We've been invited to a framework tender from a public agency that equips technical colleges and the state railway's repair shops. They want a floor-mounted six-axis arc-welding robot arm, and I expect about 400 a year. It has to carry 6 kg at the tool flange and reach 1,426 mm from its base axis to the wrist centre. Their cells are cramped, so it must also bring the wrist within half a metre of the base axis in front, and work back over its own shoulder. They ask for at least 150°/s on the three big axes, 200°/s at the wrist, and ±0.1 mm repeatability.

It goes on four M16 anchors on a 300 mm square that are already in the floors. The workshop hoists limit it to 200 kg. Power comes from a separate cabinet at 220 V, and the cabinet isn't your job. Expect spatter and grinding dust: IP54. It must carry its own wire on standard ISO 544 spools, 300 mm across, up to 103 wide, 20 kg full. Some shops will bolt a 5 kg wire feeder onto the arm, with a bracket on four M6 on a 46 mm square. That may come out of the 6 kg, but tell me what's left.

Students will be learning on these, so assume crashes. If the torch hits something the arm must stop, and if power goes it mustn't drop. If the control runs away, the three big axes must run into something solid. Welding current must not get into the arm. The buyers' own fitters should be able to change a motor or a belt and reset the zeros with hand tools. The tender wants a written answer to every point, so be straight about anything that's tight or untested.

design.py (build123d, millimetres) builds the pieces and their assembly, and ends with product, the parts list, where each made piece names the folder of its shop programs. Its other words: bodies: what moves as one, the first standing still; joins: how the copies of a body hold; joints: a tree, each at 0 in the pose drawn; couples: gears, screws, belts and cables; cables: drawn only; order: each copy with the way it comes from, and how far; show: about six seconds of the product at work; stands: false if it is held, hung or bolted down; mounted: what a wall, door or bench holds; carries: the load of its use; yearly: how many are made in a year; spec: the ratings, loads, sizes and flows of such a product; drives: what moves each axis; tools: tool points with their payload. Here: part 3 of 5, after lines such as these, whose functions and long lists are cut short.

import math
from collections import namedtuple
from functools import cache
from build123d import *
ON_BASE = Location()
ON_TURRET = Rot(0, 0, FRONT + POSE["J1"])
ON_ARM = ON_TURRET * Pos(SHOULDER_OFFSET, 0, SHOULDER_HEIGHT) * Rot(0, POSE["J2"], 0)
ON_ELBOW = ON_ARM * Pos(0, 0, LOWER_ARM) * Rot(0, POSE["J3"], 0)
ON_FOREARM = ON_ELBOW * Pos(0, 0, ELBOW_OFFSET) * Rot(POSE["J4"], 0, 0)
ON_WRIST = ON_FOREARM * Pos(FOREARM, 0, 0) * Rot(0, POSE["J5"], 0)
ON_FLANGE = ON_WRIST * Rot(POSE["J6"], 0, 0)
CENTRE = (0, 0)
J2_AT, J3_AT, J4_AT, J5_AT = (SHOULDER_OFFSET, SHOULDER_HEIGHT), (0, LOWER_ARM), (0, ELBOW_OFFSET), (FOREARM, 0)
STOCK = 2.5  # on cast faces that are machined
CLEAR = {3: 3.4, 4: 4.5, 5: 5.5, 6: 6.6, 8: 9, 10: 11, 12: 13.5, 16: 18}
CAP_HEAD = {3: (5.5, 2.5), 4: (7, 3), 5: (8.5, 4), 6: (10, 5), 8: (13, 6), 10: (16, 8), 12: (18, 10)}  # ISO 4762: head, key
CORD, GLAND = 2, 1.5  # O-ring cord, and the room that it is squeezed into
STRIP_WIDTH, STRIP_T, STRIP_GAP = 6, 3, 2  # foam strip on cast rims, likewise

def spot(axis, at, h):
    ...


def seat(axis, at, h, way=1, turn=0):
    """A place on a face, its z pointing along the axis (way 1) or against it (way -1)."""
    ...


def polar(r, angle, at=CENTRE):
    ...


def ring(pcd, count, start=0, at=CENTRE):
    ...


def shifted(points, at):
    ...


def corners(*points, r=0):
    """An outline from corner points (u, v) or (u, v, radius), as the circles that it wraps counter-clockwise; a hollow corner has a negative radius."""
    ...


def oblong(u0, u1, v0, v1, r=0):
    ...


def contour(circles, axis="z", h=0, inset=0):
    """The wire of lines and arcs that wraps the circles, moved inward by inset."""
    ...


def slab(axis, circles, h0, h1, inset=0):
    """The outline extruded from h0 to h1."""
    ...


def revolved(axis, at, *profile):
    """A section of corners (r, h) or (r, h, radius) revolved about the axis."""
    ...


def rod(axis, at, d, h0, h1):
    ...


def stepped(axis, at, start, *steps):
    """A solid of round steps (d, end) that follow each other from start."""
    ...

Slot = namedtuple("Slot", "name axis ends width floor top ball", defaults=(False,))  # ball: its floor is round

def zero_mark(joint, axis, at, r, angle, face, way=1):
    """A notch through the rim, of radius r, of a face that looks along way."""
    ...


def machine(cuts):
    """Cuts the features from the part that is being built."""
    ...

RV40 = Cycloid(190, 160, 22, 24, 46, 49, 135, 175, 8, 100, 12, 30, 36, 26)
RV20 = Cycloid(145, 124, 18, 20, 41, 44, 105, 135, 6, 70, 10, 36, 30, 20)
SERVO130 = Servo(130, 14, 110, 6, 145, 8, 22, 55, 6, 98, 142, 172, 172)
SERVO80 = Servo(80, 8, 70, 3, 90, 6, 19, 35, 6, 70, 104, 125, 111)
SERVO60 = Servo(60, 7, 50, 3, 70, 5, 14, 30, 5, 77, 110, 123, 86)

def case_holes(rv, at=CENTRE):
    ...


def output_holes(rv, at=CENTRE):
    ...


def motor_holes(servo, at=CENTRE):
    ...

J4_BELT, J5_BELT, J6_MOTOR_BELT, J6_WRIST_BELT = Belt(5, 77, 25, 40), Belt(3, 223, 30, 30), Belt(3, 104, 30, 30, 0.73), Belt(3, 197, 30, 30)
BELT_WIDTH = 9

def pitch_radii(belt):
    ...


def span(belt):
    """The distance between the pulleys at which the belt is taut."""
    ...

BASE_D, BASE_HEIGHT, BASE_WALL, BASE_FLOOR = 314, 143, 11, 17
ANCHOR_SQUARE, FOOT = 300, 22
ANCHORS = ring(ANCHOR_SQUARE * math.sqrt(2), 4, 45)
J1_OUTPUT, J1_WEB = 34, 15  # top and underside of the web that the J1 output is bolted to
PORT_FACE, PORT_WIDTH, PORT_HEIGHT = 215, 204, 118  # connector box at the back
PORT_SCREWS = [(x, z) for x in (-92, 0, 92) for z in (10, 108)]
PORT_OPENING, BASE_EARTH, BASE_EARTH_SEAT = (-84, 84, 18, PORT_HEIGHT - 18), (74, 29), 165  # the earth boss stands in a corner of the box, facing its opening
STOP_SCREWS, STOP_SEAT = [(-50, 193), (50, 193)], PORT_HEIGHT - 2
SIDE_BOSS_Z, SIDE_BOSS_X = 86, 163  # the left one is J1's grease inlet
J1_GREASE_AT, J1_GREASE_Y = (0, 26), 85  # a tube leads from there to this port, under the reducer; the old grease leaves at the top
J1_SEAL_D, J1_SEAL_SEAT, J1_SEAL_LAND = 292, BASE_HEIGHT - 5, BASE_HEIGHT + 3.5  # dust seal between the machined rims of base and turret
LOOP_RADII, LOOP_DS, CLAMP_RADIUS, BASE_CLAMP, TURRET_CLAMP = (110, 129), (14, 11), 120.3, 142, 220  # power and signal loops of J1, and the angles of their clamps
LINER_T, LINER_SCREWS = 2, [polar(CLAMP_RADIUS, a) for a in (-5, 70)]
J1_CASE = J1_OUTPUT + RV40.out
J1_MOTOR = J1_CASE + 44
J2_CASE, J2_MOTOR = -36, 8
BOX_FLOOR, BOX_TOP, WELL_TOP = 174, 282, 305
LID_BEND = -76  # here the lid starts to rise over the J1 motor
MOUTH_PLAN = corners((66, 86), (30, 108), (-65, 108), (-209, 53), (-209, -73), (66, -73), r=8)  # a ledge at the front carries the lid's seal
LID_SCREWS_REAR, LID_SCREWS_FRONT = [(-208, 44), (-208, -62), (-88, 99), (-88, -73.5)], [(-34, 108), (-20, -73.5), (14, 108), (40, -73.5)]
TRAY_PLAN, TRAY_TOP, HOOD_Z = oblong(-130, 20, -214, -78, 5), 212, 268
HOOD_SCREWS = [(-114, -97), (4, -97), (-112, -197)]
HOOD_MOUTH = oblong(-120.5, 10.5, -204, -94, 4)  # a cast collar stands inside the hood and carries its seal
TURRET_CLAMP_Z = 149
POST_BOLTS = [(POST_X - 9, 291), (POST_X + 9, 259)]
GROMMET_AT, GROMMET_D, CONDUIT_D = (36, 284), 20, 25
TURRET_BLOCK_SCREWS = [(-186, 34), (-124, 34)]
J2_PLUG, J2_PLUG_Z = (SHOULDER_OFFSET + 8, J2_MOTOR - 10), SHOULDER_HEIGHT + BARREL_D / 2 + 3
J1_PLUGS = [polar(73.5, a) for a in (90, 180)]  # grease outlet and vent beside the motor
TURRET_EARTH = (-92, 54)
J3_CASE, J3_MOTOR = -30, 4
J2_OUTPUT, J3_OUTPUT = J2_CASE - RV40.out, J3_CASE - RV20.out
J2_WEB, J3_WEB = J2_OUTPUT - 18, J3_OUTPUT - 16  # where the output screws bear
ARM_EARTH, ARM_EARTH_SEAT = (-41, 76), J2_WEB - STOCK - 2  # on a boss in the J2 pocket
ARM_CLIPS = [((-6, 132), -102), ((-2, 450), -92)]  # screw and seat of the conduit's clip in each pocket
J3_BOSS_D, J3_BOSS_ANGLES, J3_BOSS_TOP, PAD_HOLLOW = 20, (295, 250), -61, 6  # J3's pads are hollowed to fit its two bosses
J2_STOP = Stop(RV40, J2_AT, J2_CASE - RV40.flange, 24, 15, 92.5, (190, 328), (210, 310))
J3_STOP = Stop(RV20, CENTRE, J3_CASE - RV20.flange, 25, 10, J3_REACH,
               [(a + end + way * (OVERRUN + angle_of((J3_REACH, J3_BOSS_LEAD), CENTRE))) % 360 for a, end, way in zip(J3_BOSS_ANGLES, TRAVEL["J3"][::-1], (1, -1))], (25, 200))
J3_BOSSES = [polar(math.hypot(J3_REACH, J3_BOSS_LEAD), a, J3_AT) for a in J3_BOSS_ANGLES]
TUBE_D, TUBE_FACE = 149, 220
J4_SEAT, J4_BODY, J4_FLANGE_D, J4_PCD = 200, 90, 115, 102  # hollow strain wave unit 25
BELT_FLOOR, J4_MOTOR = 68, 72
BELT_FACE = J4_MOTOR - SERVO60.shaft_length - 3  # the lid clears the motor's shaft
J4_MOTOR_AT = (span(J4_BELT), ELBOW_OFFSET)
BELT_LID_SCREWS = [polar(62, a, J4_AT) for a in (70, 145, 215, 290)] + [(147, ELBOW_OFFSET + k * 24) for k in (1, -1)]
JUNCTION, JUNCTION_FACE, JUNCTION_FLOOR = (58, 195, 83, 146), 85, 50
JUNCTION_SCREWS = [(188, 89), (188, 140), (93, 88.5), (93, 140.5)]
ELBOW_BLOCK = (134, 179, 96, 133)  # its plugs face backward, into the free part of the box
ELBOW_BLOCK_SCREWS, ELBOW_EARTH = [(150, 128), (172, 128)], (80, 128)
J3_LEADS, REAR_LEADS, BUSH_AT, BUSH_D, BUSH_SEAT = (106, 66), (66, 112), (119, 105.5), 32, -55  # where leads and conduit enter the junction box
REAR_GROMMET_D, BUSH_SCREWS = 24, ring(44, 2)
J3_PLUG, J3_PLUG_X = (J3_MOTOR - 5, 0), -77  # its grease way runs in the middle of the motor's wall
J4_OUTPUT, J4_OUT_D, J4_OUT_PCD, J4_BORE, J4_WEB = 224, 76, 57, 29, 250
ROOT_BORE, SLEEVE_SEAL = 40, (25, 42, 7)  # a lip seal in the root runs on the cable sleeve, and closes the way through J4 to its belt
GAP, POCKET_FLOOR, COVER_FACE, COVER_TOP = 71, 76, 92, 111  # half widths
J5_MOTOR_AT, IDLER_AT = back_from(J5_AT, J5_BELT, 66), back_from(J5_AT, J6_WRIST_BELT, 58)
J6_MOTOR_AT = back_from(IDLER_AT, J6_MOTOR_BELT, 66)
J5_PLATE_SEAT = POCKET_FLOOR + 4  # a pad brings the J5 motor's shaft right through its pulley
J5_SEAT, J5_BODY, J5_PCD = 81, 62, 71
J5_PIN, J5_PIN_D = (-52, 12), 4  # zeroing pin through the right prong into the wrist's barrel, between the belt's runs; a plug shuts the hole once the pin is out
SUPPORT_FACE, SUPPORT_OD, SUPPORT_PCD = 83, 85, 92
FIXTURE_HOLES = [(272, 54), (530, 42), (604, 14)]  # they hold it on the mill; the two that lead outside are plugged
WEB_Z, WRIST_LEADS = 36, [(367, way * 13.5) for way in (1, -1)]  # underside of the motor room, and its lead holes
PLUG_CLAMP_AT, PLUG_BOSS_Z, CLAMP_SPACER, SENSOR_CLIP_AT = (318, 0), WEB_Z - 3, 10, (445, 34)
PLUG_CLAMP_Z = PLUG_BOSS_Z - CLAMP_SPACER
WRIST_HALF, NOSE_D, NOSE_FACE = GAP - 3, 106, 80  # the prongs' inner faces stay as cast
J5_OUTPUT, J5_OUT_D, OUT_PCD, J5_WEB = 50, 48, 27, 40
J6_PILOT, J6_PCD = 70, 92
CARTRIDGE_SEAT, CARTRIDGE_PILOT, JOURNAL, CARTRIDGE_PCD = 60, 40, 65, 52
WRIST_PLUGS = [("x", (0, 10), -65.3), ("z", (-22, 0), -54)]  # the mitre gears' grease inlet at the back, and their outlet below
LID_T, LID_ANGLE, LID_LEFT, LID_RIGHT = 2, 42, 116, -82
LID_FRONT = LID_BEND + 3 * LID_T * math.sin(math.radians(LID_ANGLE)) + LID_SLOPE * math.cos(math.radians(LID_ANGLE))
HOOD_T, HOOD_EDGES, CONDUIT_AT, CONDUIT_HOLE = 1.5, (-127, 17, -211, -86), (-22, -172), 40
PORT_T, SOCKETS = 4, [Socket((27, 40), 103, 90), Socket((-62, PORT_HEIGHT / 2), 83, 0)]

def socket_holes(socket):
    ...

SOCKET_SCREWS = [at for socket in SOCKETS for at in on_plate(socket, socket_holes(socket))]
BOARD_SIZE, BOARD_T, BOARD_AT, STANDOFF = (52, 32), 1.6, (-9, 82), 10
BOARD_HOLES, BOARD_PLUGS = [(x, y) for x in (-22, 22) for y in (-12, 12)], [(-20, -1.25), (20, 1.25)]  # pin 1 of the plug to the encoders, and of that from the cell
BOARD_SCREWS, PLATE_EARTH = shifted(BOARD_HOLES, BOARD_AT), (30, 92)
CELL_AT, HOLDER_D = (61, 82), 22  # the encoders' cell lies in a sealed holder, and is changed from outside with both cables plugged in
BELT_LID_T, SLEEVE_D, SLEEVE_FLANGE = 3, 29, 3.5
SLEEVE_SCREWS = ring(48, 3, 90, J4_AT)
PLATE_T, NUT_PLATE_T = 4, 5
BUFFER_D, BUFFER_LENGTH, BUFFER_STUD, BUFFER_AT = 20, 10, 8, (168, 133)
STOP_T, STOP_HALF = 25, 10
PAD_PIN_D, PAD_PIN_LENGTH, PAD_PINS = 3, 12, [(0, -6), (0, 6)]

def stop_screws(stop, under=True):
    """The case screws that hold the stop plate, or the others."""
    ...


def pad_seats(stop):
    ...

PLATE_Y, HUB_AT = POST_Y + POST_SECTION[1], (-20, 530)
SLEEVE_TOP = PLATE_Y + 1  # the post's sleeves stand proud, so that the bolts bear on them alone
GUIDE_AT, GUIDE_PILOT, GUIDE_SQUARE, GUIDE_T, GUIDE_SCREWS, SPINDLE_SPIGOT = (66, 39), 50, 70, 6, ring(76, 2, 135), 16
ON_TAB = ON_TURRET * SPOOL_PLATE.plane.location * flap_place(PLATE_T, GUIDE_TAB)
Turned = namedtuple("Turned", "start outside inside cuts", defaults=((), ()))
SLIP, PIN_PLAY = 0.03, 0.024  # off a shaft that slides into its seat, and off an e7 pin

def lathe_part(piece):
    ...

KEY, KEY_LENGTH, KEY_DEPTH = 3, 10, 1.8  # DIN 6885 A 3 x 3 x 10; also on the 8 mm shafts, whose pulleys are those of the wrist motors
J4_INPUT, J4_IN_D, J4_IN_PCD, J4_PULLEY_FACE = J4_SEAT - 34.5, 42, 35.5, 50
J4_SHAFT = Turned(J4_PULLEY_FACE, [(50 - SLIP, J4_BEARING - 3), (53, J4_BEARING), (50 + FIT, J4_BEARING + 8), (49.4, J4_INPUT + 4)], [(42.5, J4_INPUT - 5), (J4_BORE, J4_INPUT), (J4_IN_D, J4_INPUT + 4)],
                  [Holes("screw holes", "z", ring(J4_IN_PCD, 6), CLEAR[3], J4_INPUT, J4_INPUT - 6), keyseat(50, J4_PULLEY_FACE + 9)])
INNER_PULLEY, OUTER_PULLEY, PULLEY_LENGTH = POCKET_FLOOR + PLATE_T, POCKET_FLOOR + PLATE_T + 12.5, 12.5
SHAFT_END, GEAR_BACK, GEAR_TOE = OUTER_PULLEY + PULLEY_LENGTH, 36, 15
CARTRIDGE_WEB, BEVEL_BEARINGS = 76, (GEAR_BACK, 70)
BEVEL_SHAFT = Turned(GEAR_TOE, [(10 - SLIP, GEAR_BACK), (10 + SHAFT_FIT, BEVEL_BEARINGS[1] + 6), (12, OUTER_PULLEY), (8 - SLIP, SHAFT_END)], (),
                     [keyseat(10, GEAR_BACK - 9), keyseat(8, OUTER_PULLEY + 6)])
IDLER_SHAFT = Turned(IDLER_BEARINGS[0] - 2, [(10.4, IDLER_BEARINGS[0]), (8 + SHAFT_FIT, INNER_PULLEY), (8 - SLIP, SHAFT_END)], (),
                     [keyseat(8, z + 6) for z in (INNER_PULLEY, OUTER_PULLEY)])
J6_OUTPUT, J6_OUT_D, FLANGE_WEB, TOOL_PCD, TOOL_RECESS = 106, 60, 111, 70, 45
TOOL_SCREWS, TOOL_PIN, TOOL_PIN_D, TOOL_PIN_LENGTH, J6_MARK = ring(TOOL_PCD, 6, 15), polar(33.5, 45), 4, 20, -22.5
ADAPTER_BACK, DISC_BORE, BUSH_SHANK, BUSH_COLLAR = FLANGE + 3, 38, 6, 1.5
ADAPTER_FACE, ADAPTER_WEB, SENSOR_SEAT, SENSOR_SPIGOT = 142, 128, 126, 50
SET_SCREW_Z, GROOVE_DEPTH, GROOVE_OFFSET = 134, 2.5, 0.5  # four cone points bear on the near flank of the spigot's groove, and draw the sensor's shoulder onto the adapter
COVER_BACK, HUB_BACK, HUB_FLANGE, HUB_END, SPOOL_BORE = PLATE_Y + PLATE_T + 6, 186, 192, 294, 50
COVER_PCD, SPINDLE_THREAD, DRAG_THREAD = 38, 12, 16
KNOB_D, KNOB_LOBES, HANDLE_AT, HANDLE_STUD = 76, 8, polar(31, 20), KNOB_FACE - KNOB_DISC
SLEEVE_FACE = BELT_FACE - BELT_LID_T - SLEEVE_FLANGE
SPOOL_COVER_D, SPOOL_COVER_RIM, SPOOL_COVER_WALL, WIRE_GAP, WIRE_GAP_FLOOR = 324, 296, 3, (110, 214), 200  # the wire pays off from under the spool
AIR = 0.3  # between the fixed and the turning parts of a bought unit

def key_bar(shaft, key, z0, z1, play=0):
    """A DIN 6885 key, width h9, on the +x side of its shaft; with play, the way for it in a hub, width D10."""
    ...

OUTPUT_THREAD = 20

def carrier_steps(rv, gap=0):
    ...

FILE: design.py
def make_cycloid_output(rv):
    with BuildPart() as output:
        add(stepped("z", CENTRE, -rv.pilot_length - 4, *carrier_steps(rv)))
        chamfer(output.edges().group_by(Axis.Z)[-1], 0.5)
        add(stepped("z", CENTRE, -40, (rv.sleeve + 2, rv.out - 22), (rv.pinion + 1, rv.out + 1)), mode=Mode.SUBTRACT)
        add([rod("z", at, rv.out_m, rv.out - OUTPUT_THREAD, rv.out) for at in output_holes(rv)], mode=Mode.SUBTRACT)
    return output.part


def gear_end(rv):
    """From the motor's face to the end of the input gear."""
    return {RV40: J2_MOTOR - J2_OUTPUT, RV20: J3_MOTOR - J3_OUTPUT}[rv] - 8


def make_input_gear(rv, servo):
    """In the motor's coordinates: a keyed sleeve on its shaft, and the pinion."""
    with BuildPart() as gear:
        add(stepped("z", CENTRE, -8, (rv.sleeve, -servo.shaft_length - 6), (rv.pinion - 5, 14 - gear_end(rv)), (rv.pinion, -gear_end(rv))))
        add([rod("z", CENTRE, servo.shaft, -servo.shaft_length, 0), rod("z", CENTRE, CLEAR[6], -100, 0), key_bar(servo.shaft, servo.key, -servo.shaft_length, 0, 0.02)], mode=Mode.SUBTRACT)
    return gear.part


# ---------------------------------------------------------------- bought: strain wave units with crossed roller bearings, along z with the output toward +z; teeth not drawn
Wave = namedtuple("Wave", "case output input bore holes threads input_threads")  # case, output, input: start and steps; holes: points; threads: points, d, depth
J4_UNIT = Wave((J4_SEAT - 27.5, (J4_BODY, J4_SEAT), (J4_FLANGE_D, J4_SEAT + 9), (J4_BODY, TUBE_FACE)), (J4_SEAT + 3, (J4_OUT_D, J4_SEAT + 9), (J4_OUT_D + 6, J4_SEAT + 15), (J4_OUT_D, J4_OUTPUT)),
               (J4_INPUT, (J4_IN_D, J4_SEAT - 18), (60, J4_SEAT - 8), (35, J4_OUTPUT - 1)), J4_BORE, ring(J4_PCD, 12), (ring(J4_OUT_PCD, 12, 15), 4, 11), (ring(J4_IN_PCD, 6), 3, 7))
J5_UNIT = Wave((-J5_SEAT - 7, (80, -J5_SEAT), (J5_BODY, -J5_OUTPUT - 3)), (-J5_OUTPUT - 15, (J5_OUT_D + 6, -J5_OUTPUT - 8), (J5_OUT_D, -J5_OUTPUT)),
               (-SHAFT_END, (8, -OUTER_PULLEY), (11, -J5_SEAT + 2), (40, -J5_SEAT + 10), (11, -J5_OUTPUT - 15.5)), 0, ring(J5_PCD, 6, 30), (ring(OUT_PCD, 6), 5, 11), None)
J6_UNIT = Wave((GEAR_BACK + 4, (34, 62), (J6_PILOT, NOSE_FACE), (NOSE_D - 1, NOSE_FACE + 11), (83, J6_OUTPUT - 3)), (J6_OUTPUT - 15, (J6_OUT_D + 6, J6_OUTPUT - 8), (J6_OUT_D, J6_OUTPUT)),
               (GEAR_TOE, (10, GEAR_BACK), (13, 70), (48, 80), (13, J6_OUTPUT - 15.5)), 0, ring(J6_PCD, 8, 22.5), (ring(OUT_PCD, 6), 5, 9), None)


def room_for(start, *steps):
    """The room that a turning part needs."""
    ends = [end + (AIR if d > after else -AIR) for (d, end), (after, _) in zip(steps, [*steps[1:], (0, 0)])]
    return stepped("z", CENTRE, start - AIR, *[(d + 2 * AIR, end) for (d, _), end in zip(steps, ends)])


def make_wave_case(unit):
    with BuildPart() as case:
        add(stepped("z", CENTRE, *unit.case))
        chamfer([e for group in (0, -1) for e in case.edges().group_by(Axis.Z)[group]], 0.6)
        add([room_for(*unit.output), room_for(*unit.input), *[rod("z", at, CLEAR[4], unit.case[0] - 1, unit.case[-1][1]) for at in unit.holes]], mode=Mode.SUBTRACT)
        if unit is J6_UNIT:  # the bearing's screw heads stand round the body
            add([slab("z", [(*at, 4.2), (1.2 * at[0], 1.2 * at[1], 6)], NOSE_FACE + 7, NOSE_FACE + 12) for at in unit.holes], mode=Mode.SUBTRACT)  # the flange is scalloped for its screws
            add([rod("z", at, 7, NOSE_FACE + 14, J6_OUTPUT - 4) for at in ring(81, 8)])
            machine([zero_mark("J6", "z", CENTRE, 42, J6_MARK, unit.case[-1][1])])
    return case.part


def make_wave_output(unit):
    (points, d, depth), face = unit.threads, unit.output[-1][1]
    with BuildPart() as output:
        add(stepped("z", CENTRE, *unit.output))
        chamfer(output.edges().group_by(Axis.Z)[-1], 0.5)
        add([rod("z", at, d, face - depth, face) for at in points] + ([rod("z", CENTRE, 35 + 2 * AIR, 0, face)] if unit.bore else []), mode=Mode.SUBTRACT)
    return output.part


def make_wave_input(unit):
    with BuildPart() as shaft:
        add(stepped("z", CENTRE, *unit.input))
        chamfer(shaft.edges().group_by(Axis.Z)[0], 0.4)
        if unit.bore:
            points, d, depth = unit.input_threads
            add([rod("z", CENTRE, unit.bore, 0, 300), *[rod("z", at, d, unit.input[0], unit.input[0] + depth) for at in points]], mode=Mode.SUBTRACT)
        else:
            start, (d, end) = unit.input[:2]
            add(key_bar(d, KEY, start + 1.5, end - 1.5))
    return shaft.part


# ---------------------------------------------------------------- bought: belts, pulleys, mitre gears, bearings, seals
# Every hub is keyed, and its set screw only keeps it in place. Each belt has one flanged and one plain pulley: it is hooked over the first and slid onto the second
Pulley = namedtuple("Pulley", "pitch teeth bore hub_d hub screw screw_z key flanged")  # the hub's end on z = 0
WRIST_PULLEY, J4_MOTOR_PULLEY, J4_SHAFT_PULLEY = Pulley(3, 30, 8, 11, 0.5, 4, 6.5, KEY, True), Pulley(5, 25, 14, 28, 5.5, 4, 3, SERVO60.key, True), Pulley(5, 40, 50, 62, 7, 4, 3.5, KEY, False)
PLAIN_PULLEY = WRIST_PULLEY._replace(flanged=False)
LAND = {3: 0.38, 5: 0.57}  # the pulley's rim lies so far inside the pitch line


def belt_point(belt, s, h):
    """The point s along the loop, clockwise from the top of the driver, and h outside the pitch line."""
    (r1, r2), c = pitch_radii(belt), span(belt)
    a = math.asin((r1 - r2) / c)
    run, wrap = c * math.cos(a), r2 * (math.pi - 2 * a)
    if s < run:
        return (r1 + h) * math.sin(a) + s * math.cos(a), (r1 + h) * math.cos(a) - s * math.sin(a)
    if s < run + wrap:
        return polar(r2 + h, math.degrees(math.pi / 2 - a - (s - run) / r2), (c, 0))
    if s < 2 * run + wrap:
        return c + (r2 + h) * math.sin(a) - (s - run - wrap) * math.cos(a), -(r2 + h) * math.cos(a) - (s - run - wrap) * math.sin(a)
    return polar(r1 + h, math.degrees(a - math.pi / 2 - (s - 2 * run - wrap) / r1))


def make_belt(belt):
    p, (r1, r2) = belt.pitch, pitch_radii(belt)
    tooth = [(-0.32 * p, 0), (-0.17 * p, 0.36 * p), (0.17 * p, 0.36 * p), (0.32 * p, 0)]
    inside = Wire.make_polygon([(*belt_point(belt, (k + belt.phase) * p + u, -LAND[p] - depth), -BELT_WIDTH / 2) for k in range(belt.teeth) for u, depth in tooth])
    with BuildPart() as loop:
        extrude(Face(contour([(0, 0, r1 + 0.25 * p), (span(belt), 0, r2 + 0.25 * p)], "z", -BELT_WIDTH / 2), [inside]), amount=BELT_WIDTH, dir=(0, 0, 1))
    return loop.part


def set_screw_reach(pulley):
    inner = pulley.bore / 2
    return inner, inner + (8 if pulley.pitch == 3 else 6)


def make_pulley(pulley):
    p, rim = pulley.pitch, pulley.pitch * pulley.teeth / math.tau - LAND[pulley.pitch]
    groove = [(-0.39 * p, 0), (-0.23 * p, 0.42 * p), (0.23 * p, 0.42 * p), (0.39 * p, 0)]
    with BuildPart() as wheel:
        with BuildSketch(Plane.XY.offset(pulley.hub + 1)):
            Polygon(*[polar(rim - depth, 360 * k / pulley.teeth + math.degrees(u / rim)) for k in range(pulley.teeth) for u, depth in groove], align=None)
        extrude(amount=BELT_WIDTH + 1)
        cheek = 2 * rim + 4 if pulley.flanged else 2 * rim - p
        add([stepped("z", CENTRE, 0, (pulley.hub_d, pulley.hub), (cheek, pulley.hub + 1)), rod("z", CENTRE, cheek, pulley.hub + BELT_WIDTH + 2, pulley.hub + BELT_WIDTH + 3)])
        add([rod("z", CENTRE, pulley.bore, -1, 30), rod("x", (0, pulley.screw_z), pulley.screw, 0, -50), key_bar(pulley.bore, pulley.key, -1, 30, 0.02)], mode=Mode.SUBTRACT)
    return wheel.part


def belt_places(link, axis, driver, driven, h, way, belt, pulleys):
    """The places of a belt whose middle lies at h, and of its two pulleys, with their grooves on its teeth."""
    towards = seat(axis, driver, h, way).inverse() * Pos(spot(axis, driven, h))
    middle = link * seat(axis, driver, h, way, math.degrees(math.atan2(towards.position.Y, towards.position.X)))
    places = []
    for pulley, centre, s in zip(pulleys, (0, span(belt)), (belt.teeth - 4 + belt.phase, math.ceil(span(belt) / belt.pitch) + 3 + belt.phase)):
        x, y = belt_point(belt, s * belt.pitch, 0)
        places.append(middle * Pos(centre, 0, -pulley.hub - 1.5 - BELT_WIDTH / 2) * Rot(0, 0, math.degrees(math.atan2(y, x - centre))))
    return middle, *places


MITRE_MODULE, MITRE_TEETH, MITRE_FACE, MITRE_HUB, MITRE_SCREW_Z = 1.5, 24, 8, 22, 29


def make_mitre_gear():
    """Straight teeth, the cone's apex at the origin."""
    m, pitch_r, k = MITRE_MODULE, MITRE_MODULE * MITRE_TEETH / 2, math.sqrt(0.5)
    cone = pitch_r / k
    toe, base_r = 1 - MITRE_FACE / cone, cone * math.cos(math.radians(20))

    def flank(r):
        involute = [math.tan(a) - a for a in (math.acos(min(base_r / r, 1)), math.radians(20))]
        half = (math.pi * m / 2 - 0.14) / (2 * cone) - involute[0] + involute[1]
        return r * math.sin(half), r * math.cos(half) - cone

    side = [flank(cone + rise * m) for rise in (-1.6, -1, -0.35, 0.35, 1)]
    heel = [Vector(pitch_r + up * k, across, pitch_r - up * k) for across, up in side + [(-a, u) for a, u in side[::-1]]]
    tooth = Solid.make_loft([Wire.make_polygon([point * scale for point in heel]) for scale in (1, toe)], ruled=True)
    root = (pitch_r - 1.25 * m * k + 0.1, pitch_r + 1.25 * m * k + 0.1)
    with BuildPart() as gear:
        add(revolved("z", CENTRE, (5, GEAR_TOE - 0.5), (root[0] * toe - 1.6, GEAR_TOE - 0.5), ((root[0] - 0.3) * toe, (root[1] - 0.35) * toe), root, (root[0] - 2.5, root[1] + 2.5), (MITRE_HUB / 2, root[1] + 2.5),
                     (MITRE_HUB / 2, GEAR_BACK - 1), (6.5, GEAR_BACK - 1), (6.5, GEAR_BACK), (5, GEAR_BACK)))
        with PolarLocations(0, MITRE_TEETH):
            add(tooth)
        add([rod("x", (0, MITRE_SCREW_Z), 4, 0, -20), key_bar(10, KEY, 0, GEAR_BACK + 1, 0.02)], mode=Mode.SUBTRACT)
    return gear.part


BEARINGS = {"688": (8, 16, 5), "6900": (10, 22, 6), "6810": (50, 65, 7), "6813": (JOURNAL, SUPPORT_OD, 10)}


def make_bearing_ring_of(size, outer):
    bore, outside, width = BEARINGS[size]
    race = bore + 0.32 * (outside - bore)
    with BuildPart() as half:
        with BuildSketch():
            Circle((outside if outer else race) / 2)
            Circle((race + 0.4 if outer else bore) / 2, mode=Mode.SUBTRACT)
        extrude(amount=width)
        if outer:
            chamfer(half.edges().filter_by(GeomType.CIRCLE).group_by(SortBy.RADIUS)[-1], 0.3)
    return half.part


def make_shaft_seal():  # its rubber rim is 0.2 over its bore
    with BuildPart() as seal:
        add(revolved("z", CENTRE, (7.5, 0), (10.7, 0), (11.1, 0.7), (11.1, 6.3), (10.7, 7), (9.7, 7), (9.6, 2), (8.1, 2), (8.4, 6.6), (7.6, 6.6), (6, 5), (7.4, 2)))
    return seal.part


def make_sleeve_seal():  # its dust lip is at z = 0, and its rubber rim 0.2 over its bore
    (shaft, rim), width = [d / 2 for d in SLEEVE_SEAL[:2]], SLEEVE_SEAL[2]
    case = [(rim - 0.4, 0), (rim + 0.1, 0.7), (rim + 0.1, width - 0.7), (rim - 0.4, width), (rim - 2, width), (rim - 2.2, 2)]
    lips = [(shaft + r, z) for r, z in ((2.2, 2), (2.8, width - 0.4), (1.6, width - 0.4), (0, 5), (1.4, 1.8), (0, 0.7), (0, 0.3), (1.5, 0))]
    with BuildPart() as seal:
        add(revolved("z", CENTRE, *case, *lips))
    return seal.part


def make_o_ring(bore):
    with BuildPart() as o_ring:
        Torus(bore / 2 + CORD / 2, CORD / 2)
    return o_ring.part


# ---------------------------------------------------------------- bought: fittings
SENSOR_FACE, SENSOR_TIP, SENSOR_SOCKET = 200, 262, (182, 40)


def make_sensor_body():
    with BuildPart() as body:
        r, groove = (SENSOR_SPIGOT - SLIP) / 2, SET_SCREW_Z + GROOVE_OFFSET
        add(revolved("z", CENTRE, (0, SENSOR_SEAT + 0.5), (r, SENSOR_SEAT + 0.5, 0.8), (r, groove - GROOVE_DEPTH), (r - GROOVE_DEPTH, groove), (r, groove + GROOVE_DEPTH),
                     (r, ADAPTER_FACE), (36.5, ADAPTER_FACE, 0.5), (36.5, 157, 2), (31.5, 160, 2),
                     (31.5, 169, 2), (34, 172, 1.5), (34, 191), (0, 191)))
        with BuildSketch(Plane.XY.offset(190)):
            RegularPolygon(34.5, 8, major_radius=False, rotation=22.5)
        extrude(amount=SENSOR_FACE - 190)
        add(rod("y", (0, SENSOR_SOCKET[0]), 10, 25, SENSOR_SOCKET[1]))
        add(slab("x", oblong(-12, 12, 150, 168, 3), 30, 40) - [stepped("x", (y, 157), 30, (5.5, 32)) - rod("x", (y, 157), 2.5, 30.5, 33) for y in (-6, 6)], mode=Mode.SUBTRACT)  # pocket with two screw heads
        add(rod("z", TOOL_PIN, TOOL_PIN_D - PIN_PLAY, ADAPTER_FACE - 6, ADAPTER_FACE + 1))  # its index pin
    return body.part


def make_sensor_boot():
    with BuildPart() as boot:
        with BuildSketch(Plane.XY.offset(SENSOR_FACE)):
            RegularPolygon(34, 8, major_radius=False, rotation=22.5)
        extrude(amount=5)
        add(revolved("z", CENTRE, (0, 204), (28, 204), (28, 212, 3), (20, 213, 0.5), (23.5, 221, 2.5), (14.5, 222, 0.5), (17.5, 230, 2.5), (10, 233, 1), (10, 253, 1), (0, 253)))
        add([rod("z", at, 4.5, SENSOR_FACE + 2, SENSOR_FACE + 5) for at in ring(62, 4, 45)], mode=Mode.SUBTRACT)  # its screws lie sunk
    return boot.part


def make_sensor_tip():
    with BuildPart() as tip:
        add(stepped("z", CENTRE, 253, (17, 258), (14, SENSOR_TIP)))
        add(rod("z", CENTRE, 8, 255, SENSOR_TIP), mode=Mode.SUBTRACT)
    return tip.part


LUG_T, LUG_LENGTH = 0.8, 16  # earth lug and its lock washer


def make_earth_lug():
    with BuildPart() as lug:
        add(slab("z", [(0, 0, 4), (0, 9, 2)], 0, LUG_T))
        add(rod("y", (0, 2.4), 4.6, 8, LUG_LENGTH))
        add([rod("z", CENTRE, 4.3, -1, 2), rod("y", (0, 2.4), 3, 9, LUG_LENGTH)], mode=Mode.SUBTRACT)
    return lug.part


def make_panel_socket(size):
    """Heavy-duty socket, its flange on z = 0."""
    half = size.pitch / 2
    with BuildPart() as socket:
        add([slab("z", oblong(-width, width, -half - more, half + more, r), z0, z1) for width, more, r, z0, z1 in ((21.5, 5, 4, 0, 4), (20, -5.5, 5, 4, 28), (16.5, -9.5, 3, -18, 0))])
        add([rod("x", (way * (half - 21), 18), 6, -24, 24) for way in (-1, 1)])  # pins for the plug's latches
        add([slab("z", oblong(-17, 17, 8.5 - half, half - 8.5, 3), 20, 29), *[rod("z", at, CLEAR[4], -1, 5) for at in socket_holes(size)]], mode=Mode.SUBTRACT)
        with Locations((0, 0, 16)):
            with GridLocations(9, 12, 3, int(size.pitch / 14)):  # the contacts
                Cylinder(1.5, 8, mode=Mode.SUBTRACT)
    return socket.part


# The cell holder, its flange on z = 0
CELL_D, CELL_LENGTH, CELL_FOOT, CONTACT_T = 14.5, 50.5, -44, 1  # size AA
HOLDER_FLANGE, HOLDER_END, HOLDER_THREAD, CAP_THREAD, HOLDER_NUT_T = 3, -48, -12, (18, -5), 5
HOLDER_TAGS, TAG_END = [(0, 0), (0, -7)], HOLDER_END - 4


def make_cell_holder():
    with BuildPart() as holder:
        add(stepped("z", CENTRE, HOLDER_END, (19, HOLDER_THREAD), (HOLDER_D, 0), (28, HOLDER_FLANGE)))
        add(stepped("z", CENTRE, CELL_FOOT - 2, (CELL_D + 0.7, CAP_THREAD[1] - 2), (CAP_THREAD[0], HOLDER_FLANGE)), mode=Mode.SUBTRACT)
        add([rod("z", CENTRE, 8, CELL_FOOT - 2, CELL_FOOT), *[slab("z", shifted(oblong(-1.5, 1.5, -0.4, 0.4), at), TAG_END, HOLDER_END) for at in HOLDER_TAGS]])
    return holder.part


def make_cell_cap():
    top = HOLDER_FLANGE + 12
    with BuildPart() as cap:
        add(stepped("z", CENTRE, CAP_THREAD[1], (CAP_THREAD[0], HOLDER_FLANGE), (25, top)))
        add([rod("z", CENTRE, CELL_D + 0.7, CAP_THREAD[1], CELL_FOOT + CELL_LENGTH + CONTACT_T), *[rod("z", at, 3, HOLDER_FLANGE + 2, top) for at in ring(26, 12)]], mode=Mode.SUBTRACT)
    return cap.part


def make_cell_contact():  # its skirt, which meets the holder's side tag, is left inside the cap
    with BuildPart() as contact:
        add(rod("z", CENTRE, CELL_D + 0.7, CELL_FOOT + CELL_LENGTH, CELL_FOOT + CELL_LENGTH + CONTACT_T))
    return contact.part


def make_cell():
    with BuildPart() as cell:
        add(stepped("z", CENTRE, CELL_FOOT, (CELL_D, CELL_FOOT + CELL_LENGTH - 1.5), (5, CELL_FOOT + CELL_LENGTH)))
    return cell.part


def make_nut(thread, flats, t):
    with BuildPart() as nut:
        with BuildSketch():
            RegularPolygon(flats / 2, 6, major_radius=False)
            Circle(thread / 2, mode=Mode.SUBTRACT)
        extrude(amount=t)
    return nut.part


def make_turret_block():
    (x0, y), (x1, _) = TURRET_BLOCK_SCREWS
    with BuildPart() as block:
        add([slab("z", oblong(x0 - 6, x1 + 6, y - 8, y + 8, 3), BOX_FLOOR + 6, BOX_FLOOR + 10), slab("z", oblong(x0 + 7, x1 - 7, y - 8, y + 24, 2), BOX_FLOOR + 6.5, 236)])
        add([rod("z", at, CLEAR[4], BOX_FLOOR, BOX_FLOOR + 11) for at in TURRET_BLOCK_SCREWS], mode=Mode.SUBTRACT)
    return block.part


ELBOW_BLOCK_FACE = JUNCTION_FLOOR + 24


def make_elbow_block():
    with BuildPart() as block:
        add(slab("y", oblong(*ELBOW_BLOCK, 2), JUNCTION_FLOOR, ELBOW_BLOCK_FACE))
        add([rod("y", at, CLEAR[4], 0, 100) for at in ELBOW_BLOCK_SCREWS], mode=Mode.SUBTRACT)
    return block.part


def make_conduit_grommet():  # its lip lies in a groove of the corrugated conduit, and holds it
    r, lip = CONDUIT_HOLE / 2, CONDUIT_D / 2
    with BuildPart() as grommet:
        add(revolved("z", CENTRE, (16.5, -3), (r + 0.5, -3), (r + 2, 0), (r, 0), (r, HOOD_T), (33, HOOD_T), (32, 6, 2), (21, 8, 4), (18.5, 15), (16.5, 15), (lip, 2), (lip, 0)))
    return grommet.part


Grommet = namedtuple("Grommet", "hole leads")  # leads: place and diameter of each
TURRET_GROMMET, J3_GROMMET, WRIST_GROMMET = Grommet(GROMMET_D, [((0, 4), 8), ((0, -4), 6)]), Grommet(GROMMET_D, [((-4, 0), 7), ((4, 0), 5)]), Grommet(GROMMET_D, [(CENTRE, 7)])
REAR_GROMMET = Grommet(REAR_GROMMET_D, [((-4, -4), 7), ((-4, 4), 7), ((5.5, -4.5), 5), ((5.5, 5), 6), ((2, 0), 4)])


def make_grommet(grommet):
    """Slit to take leads that have their plugs on, and larger than its hole, which closes it round them; its flange on z = 0."""
    r, squeeze = grommet.hole / 2, 0.8 if grommet.leads else 0.3
    with BuildPart() as bush:
        add(revolved("z", CENTRE, (0, -5.5), (r - 0.4, -5.5), (r + squeeze, -4), (r + squeeze, 0), (r + 1.8, 0), (r + 1.8, 3, 1), (0, 3)))
        for at, d in grommet.leads:
            add(rod("z", at, d, -6, 4), mode=Mode.SUBTRACT)
    return bush.part


BUSH_FLANGE, BUSH_LENGTH, HARNESS_D = 4, 20, 18


def make_conduit_bush():  # the conduit's end locks in its socket
    with BuildPart() as bush:
        add([stepped("z", CENTRE, -5, (BUSH_D - 0.2, 0), (33, BUSH_LENGTH)), slab("z", [(*BUSH_SCREWS[0], 6), (0, 0, 18.5), (*BUSH_SCREWS[1], 6), (0, 0, 18.5)], 0, BUSH_FLANGE)])
        add([stepped("z", CENTRE, -6, (HARNESS_D + 2, BUSH_FLANGE), (CONDUIT_D, BUSH_LENGTH + 1)), *[rod("z", at, CLEAR[4], -1, 5) for at in BUSH_SCREWS]], mode=Mode.SUBTRACT)
    return bush.part


CLAMP_HEIGHT, CLIP_FOOT, PLUG_D, PLUG_LENGTH = 22, 2, 16, 50


def make_twin_clamp(bores):
    """Two cables (x, d) lie along y, one at each side of the screw; its halves are drawn as one"""
    with BuildPart() as clamp:
        add(slab("y", oblong(min(x - d / 2 for x, d in bores) - 3, max(x + d / 2 for x, d in bores) + 3, 0, CLAMP_HEIGHT, 2), -8, 8))
        add([rod("z", CENTRE, CLEAR[4], -1, CLAMP_HEIGHT + 1), *[rod("y", (x, CLAMP_HEIGHT / 2), d, -9, 9) for x, d in bores]], mode=Mode.SUBTRACT)
    return clamp.part


def clip_eye(d):
    """Where a cable lies in its clip, from the screw: along y, at (x, z)."""
    return d / 2 + 7.5, d / 2 + 1.6


def make_clip(d):
    with BuildPart() as clip:
        add([slab("z", oblong(-6, clip_eye(d)[0], -5.5, 5.5, 1), 0, CLIP_FOOT), rod("y", clip_eye(d), d + 3, -6, 6)])
        add([rod("z", CENTRE, CLEAR[5], -1, 3), rod("y", clip_eye(d), d, -7, 7)], mode=Mode.SUBTRACT)
    return clip.part


def make_motor_plug():  # both halves, mated
    with BuildPart() as plug:
        add(stepped("z", CENTRE, -PLUG_LENGTH / 2, (11, -20), (PLUG_D, 8), (PLUG_D + 2.5, 18), (11, PLUG_LENGTH / 2)))
    return plug.part


FITTING_STUD, FITTING_MOUTH, GREASE_TUBE_D = 10, (16, 0, 11), 8


def make_grease_elbow():
    x, _, z = FITTING_MOUTH
    with BuildPart() as fitting:
        with BuildSketch():
            RegularPolygon(7, 6, major_radius=False)
        extrude(amount=4)
        add([stepped("z", CENTRE, -FITTING_STUD, (10, 0), (13, z + 7)), rod("x", (0, z), 12, 0, x)])
        add([rod("z", CENTRE, 6, -FITTING_STUD, z + 3.5), stepped("x", (0, z), 0, (5.5, 6), (GREASE_TUBE_D, x))], mode=Mode.SUBTRACT)
    return fitting.part

def make_dust_seal():  # its rim is 0.2 over its bore
    r = J1_SEAL_D / 2 + 0.1
    with BuildPart() as seal:
        add(revolved("z", CENTRE, (r - 3.6, J1_SEAL_SEAT), (r, J1_SEAL_SEAT), (r, BASE_HEIGHT + 0.4), (r + 3.6, J1_SEAL_LAND - 0.6), (r + 3, J1_SEAL_LAND), (r - 3.6, BASE_HEIGHT)))
    return seal.part


def foam_frame(mouth, side_view, screws):
    """Foam strip laid round a mouth; side_view is the underside of what closes it."""
    with BuildPart() as frame:
        add(slab("z", mouth, 200, 320, -STRIP_WIDTH) - slab("z", mouth, 199, 321))
        add(slab("y", corners(*side_view, *shifted(side_view[::-1], (1, -STRIP_T))), -230, 130), mode=Mode.INTERSECT)
        add([rod("z", at, 7.2, 200, 320) for at in screws], mode=Mode.SUBTRACT)
    return frame.part


def make_lid_seal():
    return foam_frame(MOUTH_PLAN, [(-230, BOX_TOP), (LID_BEND + 1.5, BOX_TOP), (LID_FRONT - 0.7, WELL_TOP), (90, WELL_TOP)], LID_SCREWS_REAR + LID_SCREWS_FRONT)


def make_hood_seal():
    return foam_frame(HOOD_MOUTH, [(-140, HOOD_Z), (30, HOOD_Z)], HOOD_SCREWS)


def make_key():
    with BuildPart() as key:
        with BuildSketch():
            SlotOverall(KEY_LENGTH, KEY, rotation=90)
        extrude(amount=KEY)
    return key.part


def make_pad_pin():
    with BuildPart() as pin:
        Cylinder(PAD_PIN_D / 2, PAD_PIN_LENGTH)
        chamfer(pin.edges().filter_by(GeomType.CIRCLE), 0.3)
        Cylinder(0.3 * PAD_PIN_D, PAD_PIN_LENGTH, mode=Mode.SUBTRACT)
        with Locations((0, -PAD_PIN_D / 2)):
            Box(0.12 * PAD_PIN_D, PAD_PIN_D, PAD_PIN_LENGTH, mode=Mode.SUBTRACT)
    return pin.part


def make_tool_pin():  # too brittle to press: it is set with retaining compound
    return lathe_part(Turned(0, [(TOOL_PIN_D - PIN_PLAY, TOOL_PIN_LENGTH)]))


def make_insulating_bush():
    with BuildPart() as bush:
        add(stepped("z", CENTRE, ADAPTER_BACK + 0.2, (BUSH_SHANK - 0.15, ADAPTER_WEB - BUSH_COLLAR), (8.6, ADAPTER_WEB)))
        add(rod("z", CENTRE, 4.2, ADAPTER_BACK, ADAPTER_WEB), mode=Mode.SUBTRACT)
    return bush.part


def make_drive_pin():
    return lathe_part(Turned(HUB_BACK, [(6, HUB_FLANGE), (9, HUB_FLANGE + 14)]))


def make_buffer():
    with BuildPart() as buffer:
        add(revolved("z", CENTRE, (0, -BUFFER_STUD), (3, -BUFFER_STUD), (3, 0), (BUFFER_D / 2, 0), (BUFFER_D / 2, BUFFER_LENGTH, 2), (0, BUFFER_LENGTH)))
    return buffer.part


def make_knob_handle():  # spins the knob on and off
    with BuildPart() as knob:
        add(revolved("z", CENTRE, (0, -HANDLE_STUD), (3, -HANDLE_STUD), (3, 0), (7, 0), (7, 4), (14, 4, 1.5), (14, 12, 2), (0, 12)))
    return knob.part


def make_standoff():
    with BuildPart() as standoff:
        with BuildSketch():
            RegularPolygon(2.75, 6, major_radius=False)
        extrude(amount=STANDOFF)
        add(rod("z", CENTRE, 3, -PORT_T, 0))
        add(rod("z", CENTRE, 3, STANDOFF - 6, STANDOFF), mode=Mode.SUBTRACT)
    return standoff.part


def make_washer(bore, outside, t):
    with BuildPart() as washer:
        with BuildSketch():
            Circle(outside / 2)
            Circle(bore / 2, mode=Mode.SUBTRACT)
        extrude(amount=t)
    return washer.part


@cache
def make_screw(size):
    """A screw by its standard's name: the face that bears on z = 0, the shank toward -z."""
    standard, m, length = size.split()[0], *map(int, size.split()[1][1:].split("x"))
    with BuildPart() as screw:
        bevel = (0.4 if standard == "ISO4027" else 0.1) * m
        add(revolved("z", CENTRE, (0, -length), (m / 2 - bevel, -length), (m / 2, bevel - length), (m / 2, 0), (0, 0)))
        if standard == "ISO4017":
            flats, top = 1.6 * m, 0.64 * m
            with BuildSketch():
                RegularPolygon(flats / 2, 6, major_radius=False)
            extrude(amount=top)
            return screw.part
        if standard == "ISO4762":
            (head, key), top = CAP_HEAD[m], m
            add(revolved("z", CENTRE, (0, 0), (head / 2, 0), (head / 2, 0.9 * m), (head / 2 - 0.1 * m, m), (0, m)))
        elif standard == "ISO7380":
            key, top = 0.625 * m, 0.55 * m
            add(revolved("z", CENTRE, (0, 0), (0.95 * m, 0), (0.95 * m, 0.1 * m), (0.75 * m, 0.38 * m), (0.4 * m, top), (0, top)))
        else:
            key, top = m / 2, 0
        with BuildSketch(Plane.XY.offset(top)):
            RegularPolygon(key / 2, 6, major_radius=False)
        extrude(amount=-0.4 * m if standard == "ISO7380" else -0.55 * m, mode=Mode.SUBTRACT)
    return screw.part


# ---------------------------------------------------------------- places
AT_J1_CASE, AT_J2_CASE, AT_J3_CASE = ON_TURRET * seat("z", CENTRE, J1_CASE, -1), ON_TURRET * seat("y", J2_AT, J2_CASE, -1), ON_ELBOW * seat("y", CENTRE, J3_CASE, -1)
AT_J1_OUTPUT, AT_J2_OUTPUT, AT_J3_OUTPUT = ON_BASE * seat("z", CENTRE, J1_CASE, -1), ON_ARM * seat("y", CENTRE, J2_CASE, -1), ON_ARM * seat("y", J3_AT, J3_CASE, -1)
AT_J1_MOTOR, AT_J2_MOTOR, AT_J3_MOTOR = ON_TURRET * seat("z", CENTRE, J1_MOTOR, 1, 180), ON_TURRET * seat("y", J2_AT, J2_MOTOR, 1, 180), ON_ELBOW * seat("y", CENTRE, J3_MOTOR, 1, -90)
AT_J4_MOTOR = ON_ELBOW * seat("x", J4_MOTOR_AT, J4_MOTOR, 1, 90)
AT_J5_MOTOR, AT_J6_MOTOR = ON_FOREARM * seat("y", J5_MOTOR_AT, -J5_PLATE_SEAT, 1, 90), ON_FOREARM * seat("y", J6_MOTOR_AT, POCKET_FLOOR, -1, -90)
ALONG_J4, ALONG_FOREARM = ON_ELBOW * seat("x", J4_AT, 0), ON_FOREARM * seat("x", CENTRE, 0)
ALONG_J5, ACROSS_WRIST = ON_FOREARM * seat("y", J5_AT, 0), ON_WRIST * seat("y", CENTRE, 0)
ALONG_WRIST, ALONG_TOOL = ON_WRIST * seat("x", CENTRE, 0), ON_FLANGE * seat("x", CENTRE, 0)
ALONG_IDLER, ALONG_SPINDLE = ON_FOREARM * seat("y", IDLER_AT, 0), ON_TURRET * seat("y", HUB_AT, 0)
AT_J4_BELT, AT_J4_MOTOR_PULLEY, AT_J4_SHAFT_PULLEY = belt_places(ON_ELBOW, "x", J4_MOTOR_AT, J4_AT, J4_PULLEY_FACE + 6, -1, J4_BELT, (J4_MOTOR_PULLEY, J4_SHAFT_PULLEY))
AT_J5_BELT, *J5_PULLEYS = belt_places(ON_FOREARM, "y", J5_MOTOR_AT, J5_AT, -OUTER_PULLEY - 6.5, -1, J5_BELT, 2 * [WRIST_PULLEY])
AT_J6_MOTOR_BELT, *J6_MOTOR_PULLEYS = belt_places(ON_FOREARM, "y", J6_MOTOR_AT, IDLER_AT, INNER_PULLEY + 6.5, 1, J6_MOTOR_BELT, 2 * [WRIST_PULLEY])
AT_J6_WRIST_BELT, *J6_WRIST_PULLEYS = belt_places(ON_FOREARM, "y", IDLER_AT, J5_AT, OUTER_PULLEY + 6.5, 1, J6_WRIST_BELT, 2 * [WRIST_PULLEY])
AT_IDLER_SHAFT, AT_BEVEL_SHAFT = [place * Pos(0, 0, -OUTER_PULLEY) for place in J6_WRIST_PULLEYS]
WRIST_PULLEYS = [J5_PULLEYS[0], AT_IDLER_SHAFT * Pos(0, 0, INNER_PULLEY), J6_WRIST_PULLEYS[0], J5_PULLEYS[1], J6_MOTOR_PULLEYS[0], J6_WRIST_PULLEYS[1]]  # three flanged, three plain
OVER = Rot(180, 0, 0)
AT_J4_ROTOR = AT_J4_MOTOR_PULLEY * Pos(0, 0, J4_PULLEY_FACE + BELT_WIDTH + 3 + J4_MOTOR_PULLEY.hub - J4_MOTOR) * OVER
AT_J4_SHAFT = AT_J4_SHAFT_PULLEY * Pos(0, 0, J4_PULLEY_FACE + BELT_WIDTH + 3 + J4_SHAFT_PULLEY.hub) * OVER
AT_J5_INPUT = J5_PULLEYS[1] * Pos(0, 0, -OUTER_PULLEY) * OVER
WRIST_ROTORS = [J5_PULLEYS[0] * Pos(0, 0, J5_PLATE_SEAT - OUTER_PULLEY) * OVER, J6_MOTOR_PULLEYS[0] * Pos(0, 0, -PLATE_T) * OVER]
BEVEL_TURN = (ACROSS_WRIST.inverse() * AT_BEVEL_SHAFT).orientation.Z
MITRE_GEARS = [AT_BEVEL_SHAFT, ALONG_WRIST * Rot(0, 0, 180 / MITRE_TEETH - BEVEL_TURN)]
KEYS = [(body, place * seat("x", (0, (cut.ends[0][1] + cut.ends[1][1]) / 2), cut.floor))
        for body, place, shaft in (("J4 input", AT_J4_SHAFT, J4_SHAFT), ("J6 idler", AT_IDLER_SHAFT, IDLER_SHAFT), ("J6 bevel shaft", AT_BEVEL_SHAFT, BEVEL_SHAFT)) for cut in shaft.cuts if isinstance(cut, Slot)]
AT_BOARD, AT_CELL = ON_BASE * seat("y", BOARD_AT, PORT_FACE - STANDOFF, -1), ON_BASE * seat("y", CELL_AT, PORT_FACE + PORT_T)
AT_SOCKETS = [ON_BASE * seat("y", socket.at, PORT_FACE + PORT_T, 1, socket.turn) for socket in SOCKETS]
AT_OUTPUT_O_RINGS = [place * Pos(0, 0, rv.out + GLAND / 2) for place, rv in ((AT_J1_OUTPUT, RV40), (AT_J2_OUTPUT, RV40), (AT_J3_OUTPUT, RV20))]
EARTHS = {  # each earth screw: its link, and its place on bare metal
    "Base": ("base", ON_BASE * seat("y", BASE_EARTH, BASE_EARTH_SEAT, 1, 180)), "Plate": ("base", ON_BASE * seat("y", PLATE_EARTH, PORT_FACE, -1, 180)),
    "Turret": ("turret", ON_TURRET * seat("z", TURRET_EARTH, BOX_FLOOR + 6, 1, 180)), "Arm": ("lower arm", ON_ARM * seat("y", ARM_EARTH, ARM_EARTH_SEAT, -1, 180)),
    "Elbow": ("elbow", ON_ELBOW * seat("y", ELBOW_EARTH, JUNCTION_FLOOR, 1, -90))}
GREASE_PORTS = [*[("turret", ON_TURRET * seat("z", at, J1_MOTOR)) for at in J1_PLUGS], ("turret", ON_TURRET * seat("z", J2_PLUG, J2_PLUG_Z)),
                *[("lower arm", ON_ARM * seat("y", at, web - STOCK, -1)) for at, web in ((CENTRE, J2_WEB), (J3_AT, J3_WEB))], ("elbow", ON_ELBOW * seat("x", J3_PLUG, J3_PLUG_X, -1)),
                *[("wrist", ON_WRIST * seat(*port, -1)) for port in WRIST_PLUGS]]
GREASE_ELBOWS = [seat("y", J1_GREASE_AT, J1_GREASE_Y + 2.5), seat("x", (0, SIDE_BOSS_Z), SIDE_BOSS_X - 22, -1)]
GROMMETS = {"Lead grommet-1": ("turret", ON_TURRET * seat("y", GROMMET_AT, 116.2)), "J3 lead grommet-1": ("elbow", ON_ELBOW * seat("z", J3_LEADS, JUNCTION[2] - 0.8, -1)),
            "Rear lead grommet-1": ("elbow", ON_ELBOW * seat("x", REAR_LEADS, JUNCTION[0] - 0.8, -1)),
            **{f"Wrist lead grommet-{k}": ("forearm", ON_FOREARM * seat("z", at, WEB_Z, -1)) for k, at in enumerate(WRIST_LEADS, 1)}}
HOLE_PLUGS = [ON_FOREARM * seat("y", at, way * (POCKET_FLOOR + 1.5), way) for way in (1, -1) for at in FIXTURE_HOLES[1:]]
AT_ZEROING_PLUG = ON_FOREARM * seat("y", shifted([J5_PIN], J5_AT)[0], -POCKET_FLOOR - 1.5, -1)
BUFFERS = [("base", seat("x", BUFFER_AT, way * STOP_HALF, way)) for way in (1, -1)]
PADS = {joint: [link * at for at in pad_seats(stop)] for joint, link, stop in (("J2", ON_TURRET, J2_STOP), ("J3", ON_ELBOW, J3_STOP))}
HARNESS_CLAMPS = [("base", seat("z", polar(CLAMP_RADIUS, BASE_CLAMP), BASE_FLOOR + LINER_T, 1, BASE_CLAMP)), ("turret", ON_TURRET * seat("z", polar(CLAMP_RADIUS, TURRET_CLAMP), TURRET_CLAMP_Z, -1, -TURRET_CLAMP))]
CONDUIT_CLIPS = [ON_ARM * seat("y", at, y, -1, 180) for at, y in ARM_CLIPS]
AT_PLUG_CLAMP, AT_SENSOR_CLIP = ON_FOREARM * seat("z", PLUG_CLAMP_AT, PLUG_CLAMP_Z, -1, 90), ON_FOREARM * seat("z", SENSOR_CLIP_AT, WEB_Z, -1, -90)
PLUG_Z = PLUG_CLAMP_Z - CLAMP_HEIGHT / 2


def on_face(link, axis, points, h, way=1):
    return [link * seat(axis, at, h, way) for at in points]


def radial(place, z, r):
    """A set screw's place on the -x side of a hub."""
    return place * seat("x", (0, z), -r, -1)


ZINC, BLACK, ORANGE = "zinc steel", "blackened steel", "#e2542a paint"
Screws = namedtuple("Screws", "size body places finish", defaults=(BLACK,))
SCREWS = {  # unless their line says otherwise: with threadlocker, which also seals the taper plugs; cap screws are class 12.9, tightened as 8.8 in and on aluminium; in and on plastics an M4 takes 1 N m, an M3 0.4
    "Anchor bolt": Screws("ISO4017 M12x25", "base", on_face(ON_BASE, "z", ANCHORS, FOOT + 3), ZINC),  # as shipped (M16 on site); drawn as far as the floor
    "Stop screw": Screws("ISO4762 M12x40", "base", on_face(ON_BASE, "z", STOP_SCREWS, STOP_SEAT + STOP_T)),
    "Side plug": Screws("DIN906 M10x8", "base", [ON_BASE * seat("x", (0, SIDE_BOSS_Z), way * SIDE_BOSS_X, way) for way in (1, -1)]),
    "Liner screw": Screws("ISO7380 M4x8", "base", on_face(ON_BASE, "z", LINER_SCREWS, BASE_FLOOR + LINER_T), ZINC),
    "Harness clamp screw": Screws("ISO4762 M4x30", None, [place * Pos(0, 0, CLAMP_HEIGHT) for _, place in HARNESS_CLAMPS], ZINC),
    "Plug clamp screw": Screws("ISO4762 M4x40", "forearm", [AT_PLUG_CLAMP * Pos(0, 0, CLAMP_HEIGHT)], ZINC),
    "Conduit clip screw": Screws("ISO4762 M5x8", "lower arm", [place * Pos(0, 0, CLIP_FOOT) for place in CONDUIT_CLIPS], ZINC),
    "Lead clip screw": Screws("ISO4762 M5x8", "forearm", [AT_SENSOR_CLIP * Pos(0, 0, CLIP_FOOT)], ZINC),
    "Connector plate screw": Screws("ISO4762 M5x12", "base", on_face(ON_BASE, "y", PORT_SCREWS, PORT_FACE + PORT_T), ZINC),
    **{f"{name} earth screw": Screws("ISO4762 M4x6" if name == "Plate" else "ISO4762 M4x8", link, [place * Pos(0, 0, 2 * LUG_T)], ZINC) for name, (link, place) in EARTHS.items()},
    "Grease plug": Screws("DIN906 M10x8", None, [place for _, place in GREASE_PORTS], ORANGE),
    "Socket screw": Screws("ISO4762 M4x8", "base", on_face(ON_BASE, "y", SOCKET_SCREWS, PORT_FACE + PORT_T + 4), ZINC),
    "Board screw": Screws("ISO4762 M3x6", "base", on_face(AT_BOARD, "z", BOARD_HOLES, BOARD_T), ZINC),
    "J1 output screw": Screws("ISO4762 M12x35", "base", on_face(ON_BASE, "z", output_holes(RV40), J1_WEB, -1)),
    "J1 case screw": Screws("ISO4762 M8x40", "turret", on_face(AT_J1_CASE, "z", case_holes(RV40), RV40.flange)),
    "J1 motor screw": Screws("ISO4762 M8x25", "turret", on_face(AT_J1_MOTOR, "z", motor_holes(SERVO130), SERVO130.flange)),
    "J1 gear screw": Screws("ISO4762 M6x45", "J1 rotor", on_face(AT_J1_MOTOR, "z", [CENTRE], -gear_end(RV40), -1)),
    "J2 case screw": Screws("ISO4762 M8x40", "turret", on_face(ON_TURRET, "y", stop_screws(J2_STOP, False), J2_STOP.face, -1), ORANGE),
    "J2 stop screw": Screws("ISO4762 M8x55", "turret", on_face(ON_TURRET, "y", stop_screws(J2_STOP), J2_STOP.face - J2_STOP.head, -1), ORANGE),
    "J2 motor screw": Screws("ISO4762 M8x25", "turret", on_face(AT_J2_MOTOR, "z", motor_holes(SERVO130), SERVO130.flange)),
    "J2 gear screw": Screws("ISO4762 M6x45", "J2 rotor", on_face(AT_J2_MOTOR, "z", [CENTRE], -gear_end(RV40), -1)),
    "J2 output screw": Screws("ISO4762 M12x35", "lower arm", on_face(ON_ARM, "y", output_holes(RV40), J2_WEB, -1), ORANGE),
    "Turret block screw": Screws("ISO4762 M4x10", "turret", on_face(ON_TURRET, "z", TURRET_BLOCK_SCREWS, BOX_FLOOR + 10), ZINC),
    "Turret lid screw": Screws("ISO7380 M4x10", "turret", on_face(ON_TURRET, "z", LID_SCREWS_REAR, BOX_TOP + LID_T) + on_face(ON_TURRET, "z", LID_SCREWS_FRONT, WELL_TOP + LID_T), ORANGE),
    "Hood screw": Screws("ISO7380 M4x10", "turret", on_face(ON_TURRET, "z", HOOD_SCREWS, HOOD_Z + HOOD_T), ORANGE),
    "Post bolt": Screws("ISO4017 M10x60", "turret", on_face(ON_TURRET, "y", POST_BOLTS, SLEEVE_TOP + 2), ZINC),
    "Spool cover screw": Screws("ISO7380 M4x8", "turret", on_face(ALONG_SPINDLE, "z", ring(COVER_PCD, 3), COVER_BACK + SPOOL_COVER_WALL), ZINC),  # 0.5 N m, with a dry nylon patch: liquid threadlocker cracks polycarbonate
    "Guide screw": Screws("ISO7380 M4x10", "turret", on_face(ON_TAB, "z", shifted(GUIDE_SCREWS, GUIDE_AT), PLATE_T), ZINC),
    "Arm boss screw": Screws("ISO7380 M8x12", "lower arm", on_face(ON_ARM, "y", J3_BOSSES[:1], J3_BOSS_TOP), ORANGE),
    "J3 output screw": Screws("ISO4762 M10x30", "lower arm", on_face(ON_ARM, "y", output_holes(RV20, J3_AT), J3_WEB, -1), ORANGE),
    "J3 case screw": Screws("ISO4762 M6x35", "elbow", on_face(ON_ELBOW, "y", stop_screws(J3_STOP, False), J3_STOP.face, -1), ORANGE),
    "J3 stop screw": Screws("ISO4762 M6x45", "elbow", on_face(ON_ELBOW, "y", stop_screws(J3_STOP), J3_STOP.face - J3_STOP.head, -1), ORANGE),
    "J3 motor screw": Screws("ISO4762 M6x16", "elbow", on_face(AT_J3_MOTOR, "z", motor_holes(SERVO80), SERVO80.flange), ZINC),
    "J3 gear screw": Screws("ISO4762 M6x50", "J3 rotor", on_face(AT_J3_MOTOR, "z", [CENTRE], -gear_end(RV20), -1)),
    "Elbow block screw": Screws("ISO4762 M4x30", "elbow", on_face(ON_ELBOW, "y", ELBOW_BLOCK_SCREWS, ELBOW_BLOCK_FACE), ZINC),
    "Conduit bush screw": Screws("ISO4762 M4x10", "elbow", on_face(ON_ELBOW, "y", shifted(BUSH_SCREWS, BUSH_AT), BUSH_SEAT - BUSH_FLANGE, -1)),
    "Junction lid screw": Screws("ISO4762 M4x12", "elbow", on_face(ON_ELBOW, "y", JUNCTION_SCREWS, JUNCTION_FACE + 3.5), ORANGE),
    "J4 unit screw": Screws("ISO4762 M4x20", "elbow", on_face(ALONG_J4, "z", J4_UNIT.holes, J4_SEAT + 9)),
    "J4 shaft screw": Screws("ISO4762 M3x10", "J4 input", on_face(AT_J4_SHAFT, "z", ring(J4_IN_PCD, 6), J4_INPUT - 5, -1)),
    "J4 motor screw": Screws("ISO4762 M5x16", "elbow", on_face(AT_J4_MOTOR, "z", motor_holes(SERVO60), SERVO60.flange)),
    "J4 motor set screw": Screws("ISO4026 M4x6", "J4 rotor", [radial(AT_J4_MOTOR_PULLEY, J4_MOTOR_PULLEY.screw_z, set_screw_reach(J4_MOTOR_PULLEY)[1])]),
    "J4 shaft set screw": Screws("ISO4026 M4x6", "J4 input", [radial(AT_J4_SHAFT_PULLEY, J4_SHAFT_PULLEY.screw_z, set_screw_reach(J4_SHAFT_PULLEY)[1] - SLIP / 2)]),
    "Belt lid screw": Screws("ISO7380 M4x10", "elbow", on_face(ON_ELBOW, "x", BELT_LID_SCREWS, BELT_FACE - BELT_LID_T, -1), ORANGE),
    "Sleeve screw": Screws("ISO7380 M3x6", "elbow", on_face(ON_ELBOW, "x", SLEEVE_SCREWS, SLEEVE_FACE, -1), ZINC),
    "J4 output screw": Screws("ISO4762 M4x35", "forearm", on_face(ALONG_FOREARM, "z", J4_UNIT.threads[0], J4_WEB), ORANGE),

    "J5 unit screw": Screws("ISO4762 M4x16", "forearm", on_face(ALONG_J5, "z", J5_UNIT.holes, -J5_SEAT - 7, -1)),
    "J5 output screw": Screws("ISO4762 M5x20", "wrist", on_face(ACROSS_WRIST, "z", ring(OUT_PCD, 6), -J5_WEB)),
    "Cartridge screw": Screws("ISO4762 M4x25", "wrist", on_face(ACROSS_WRIST, "z", ring(CARTRIDGE_PCD, 6, 30), CARTRIDGE_WEB)),
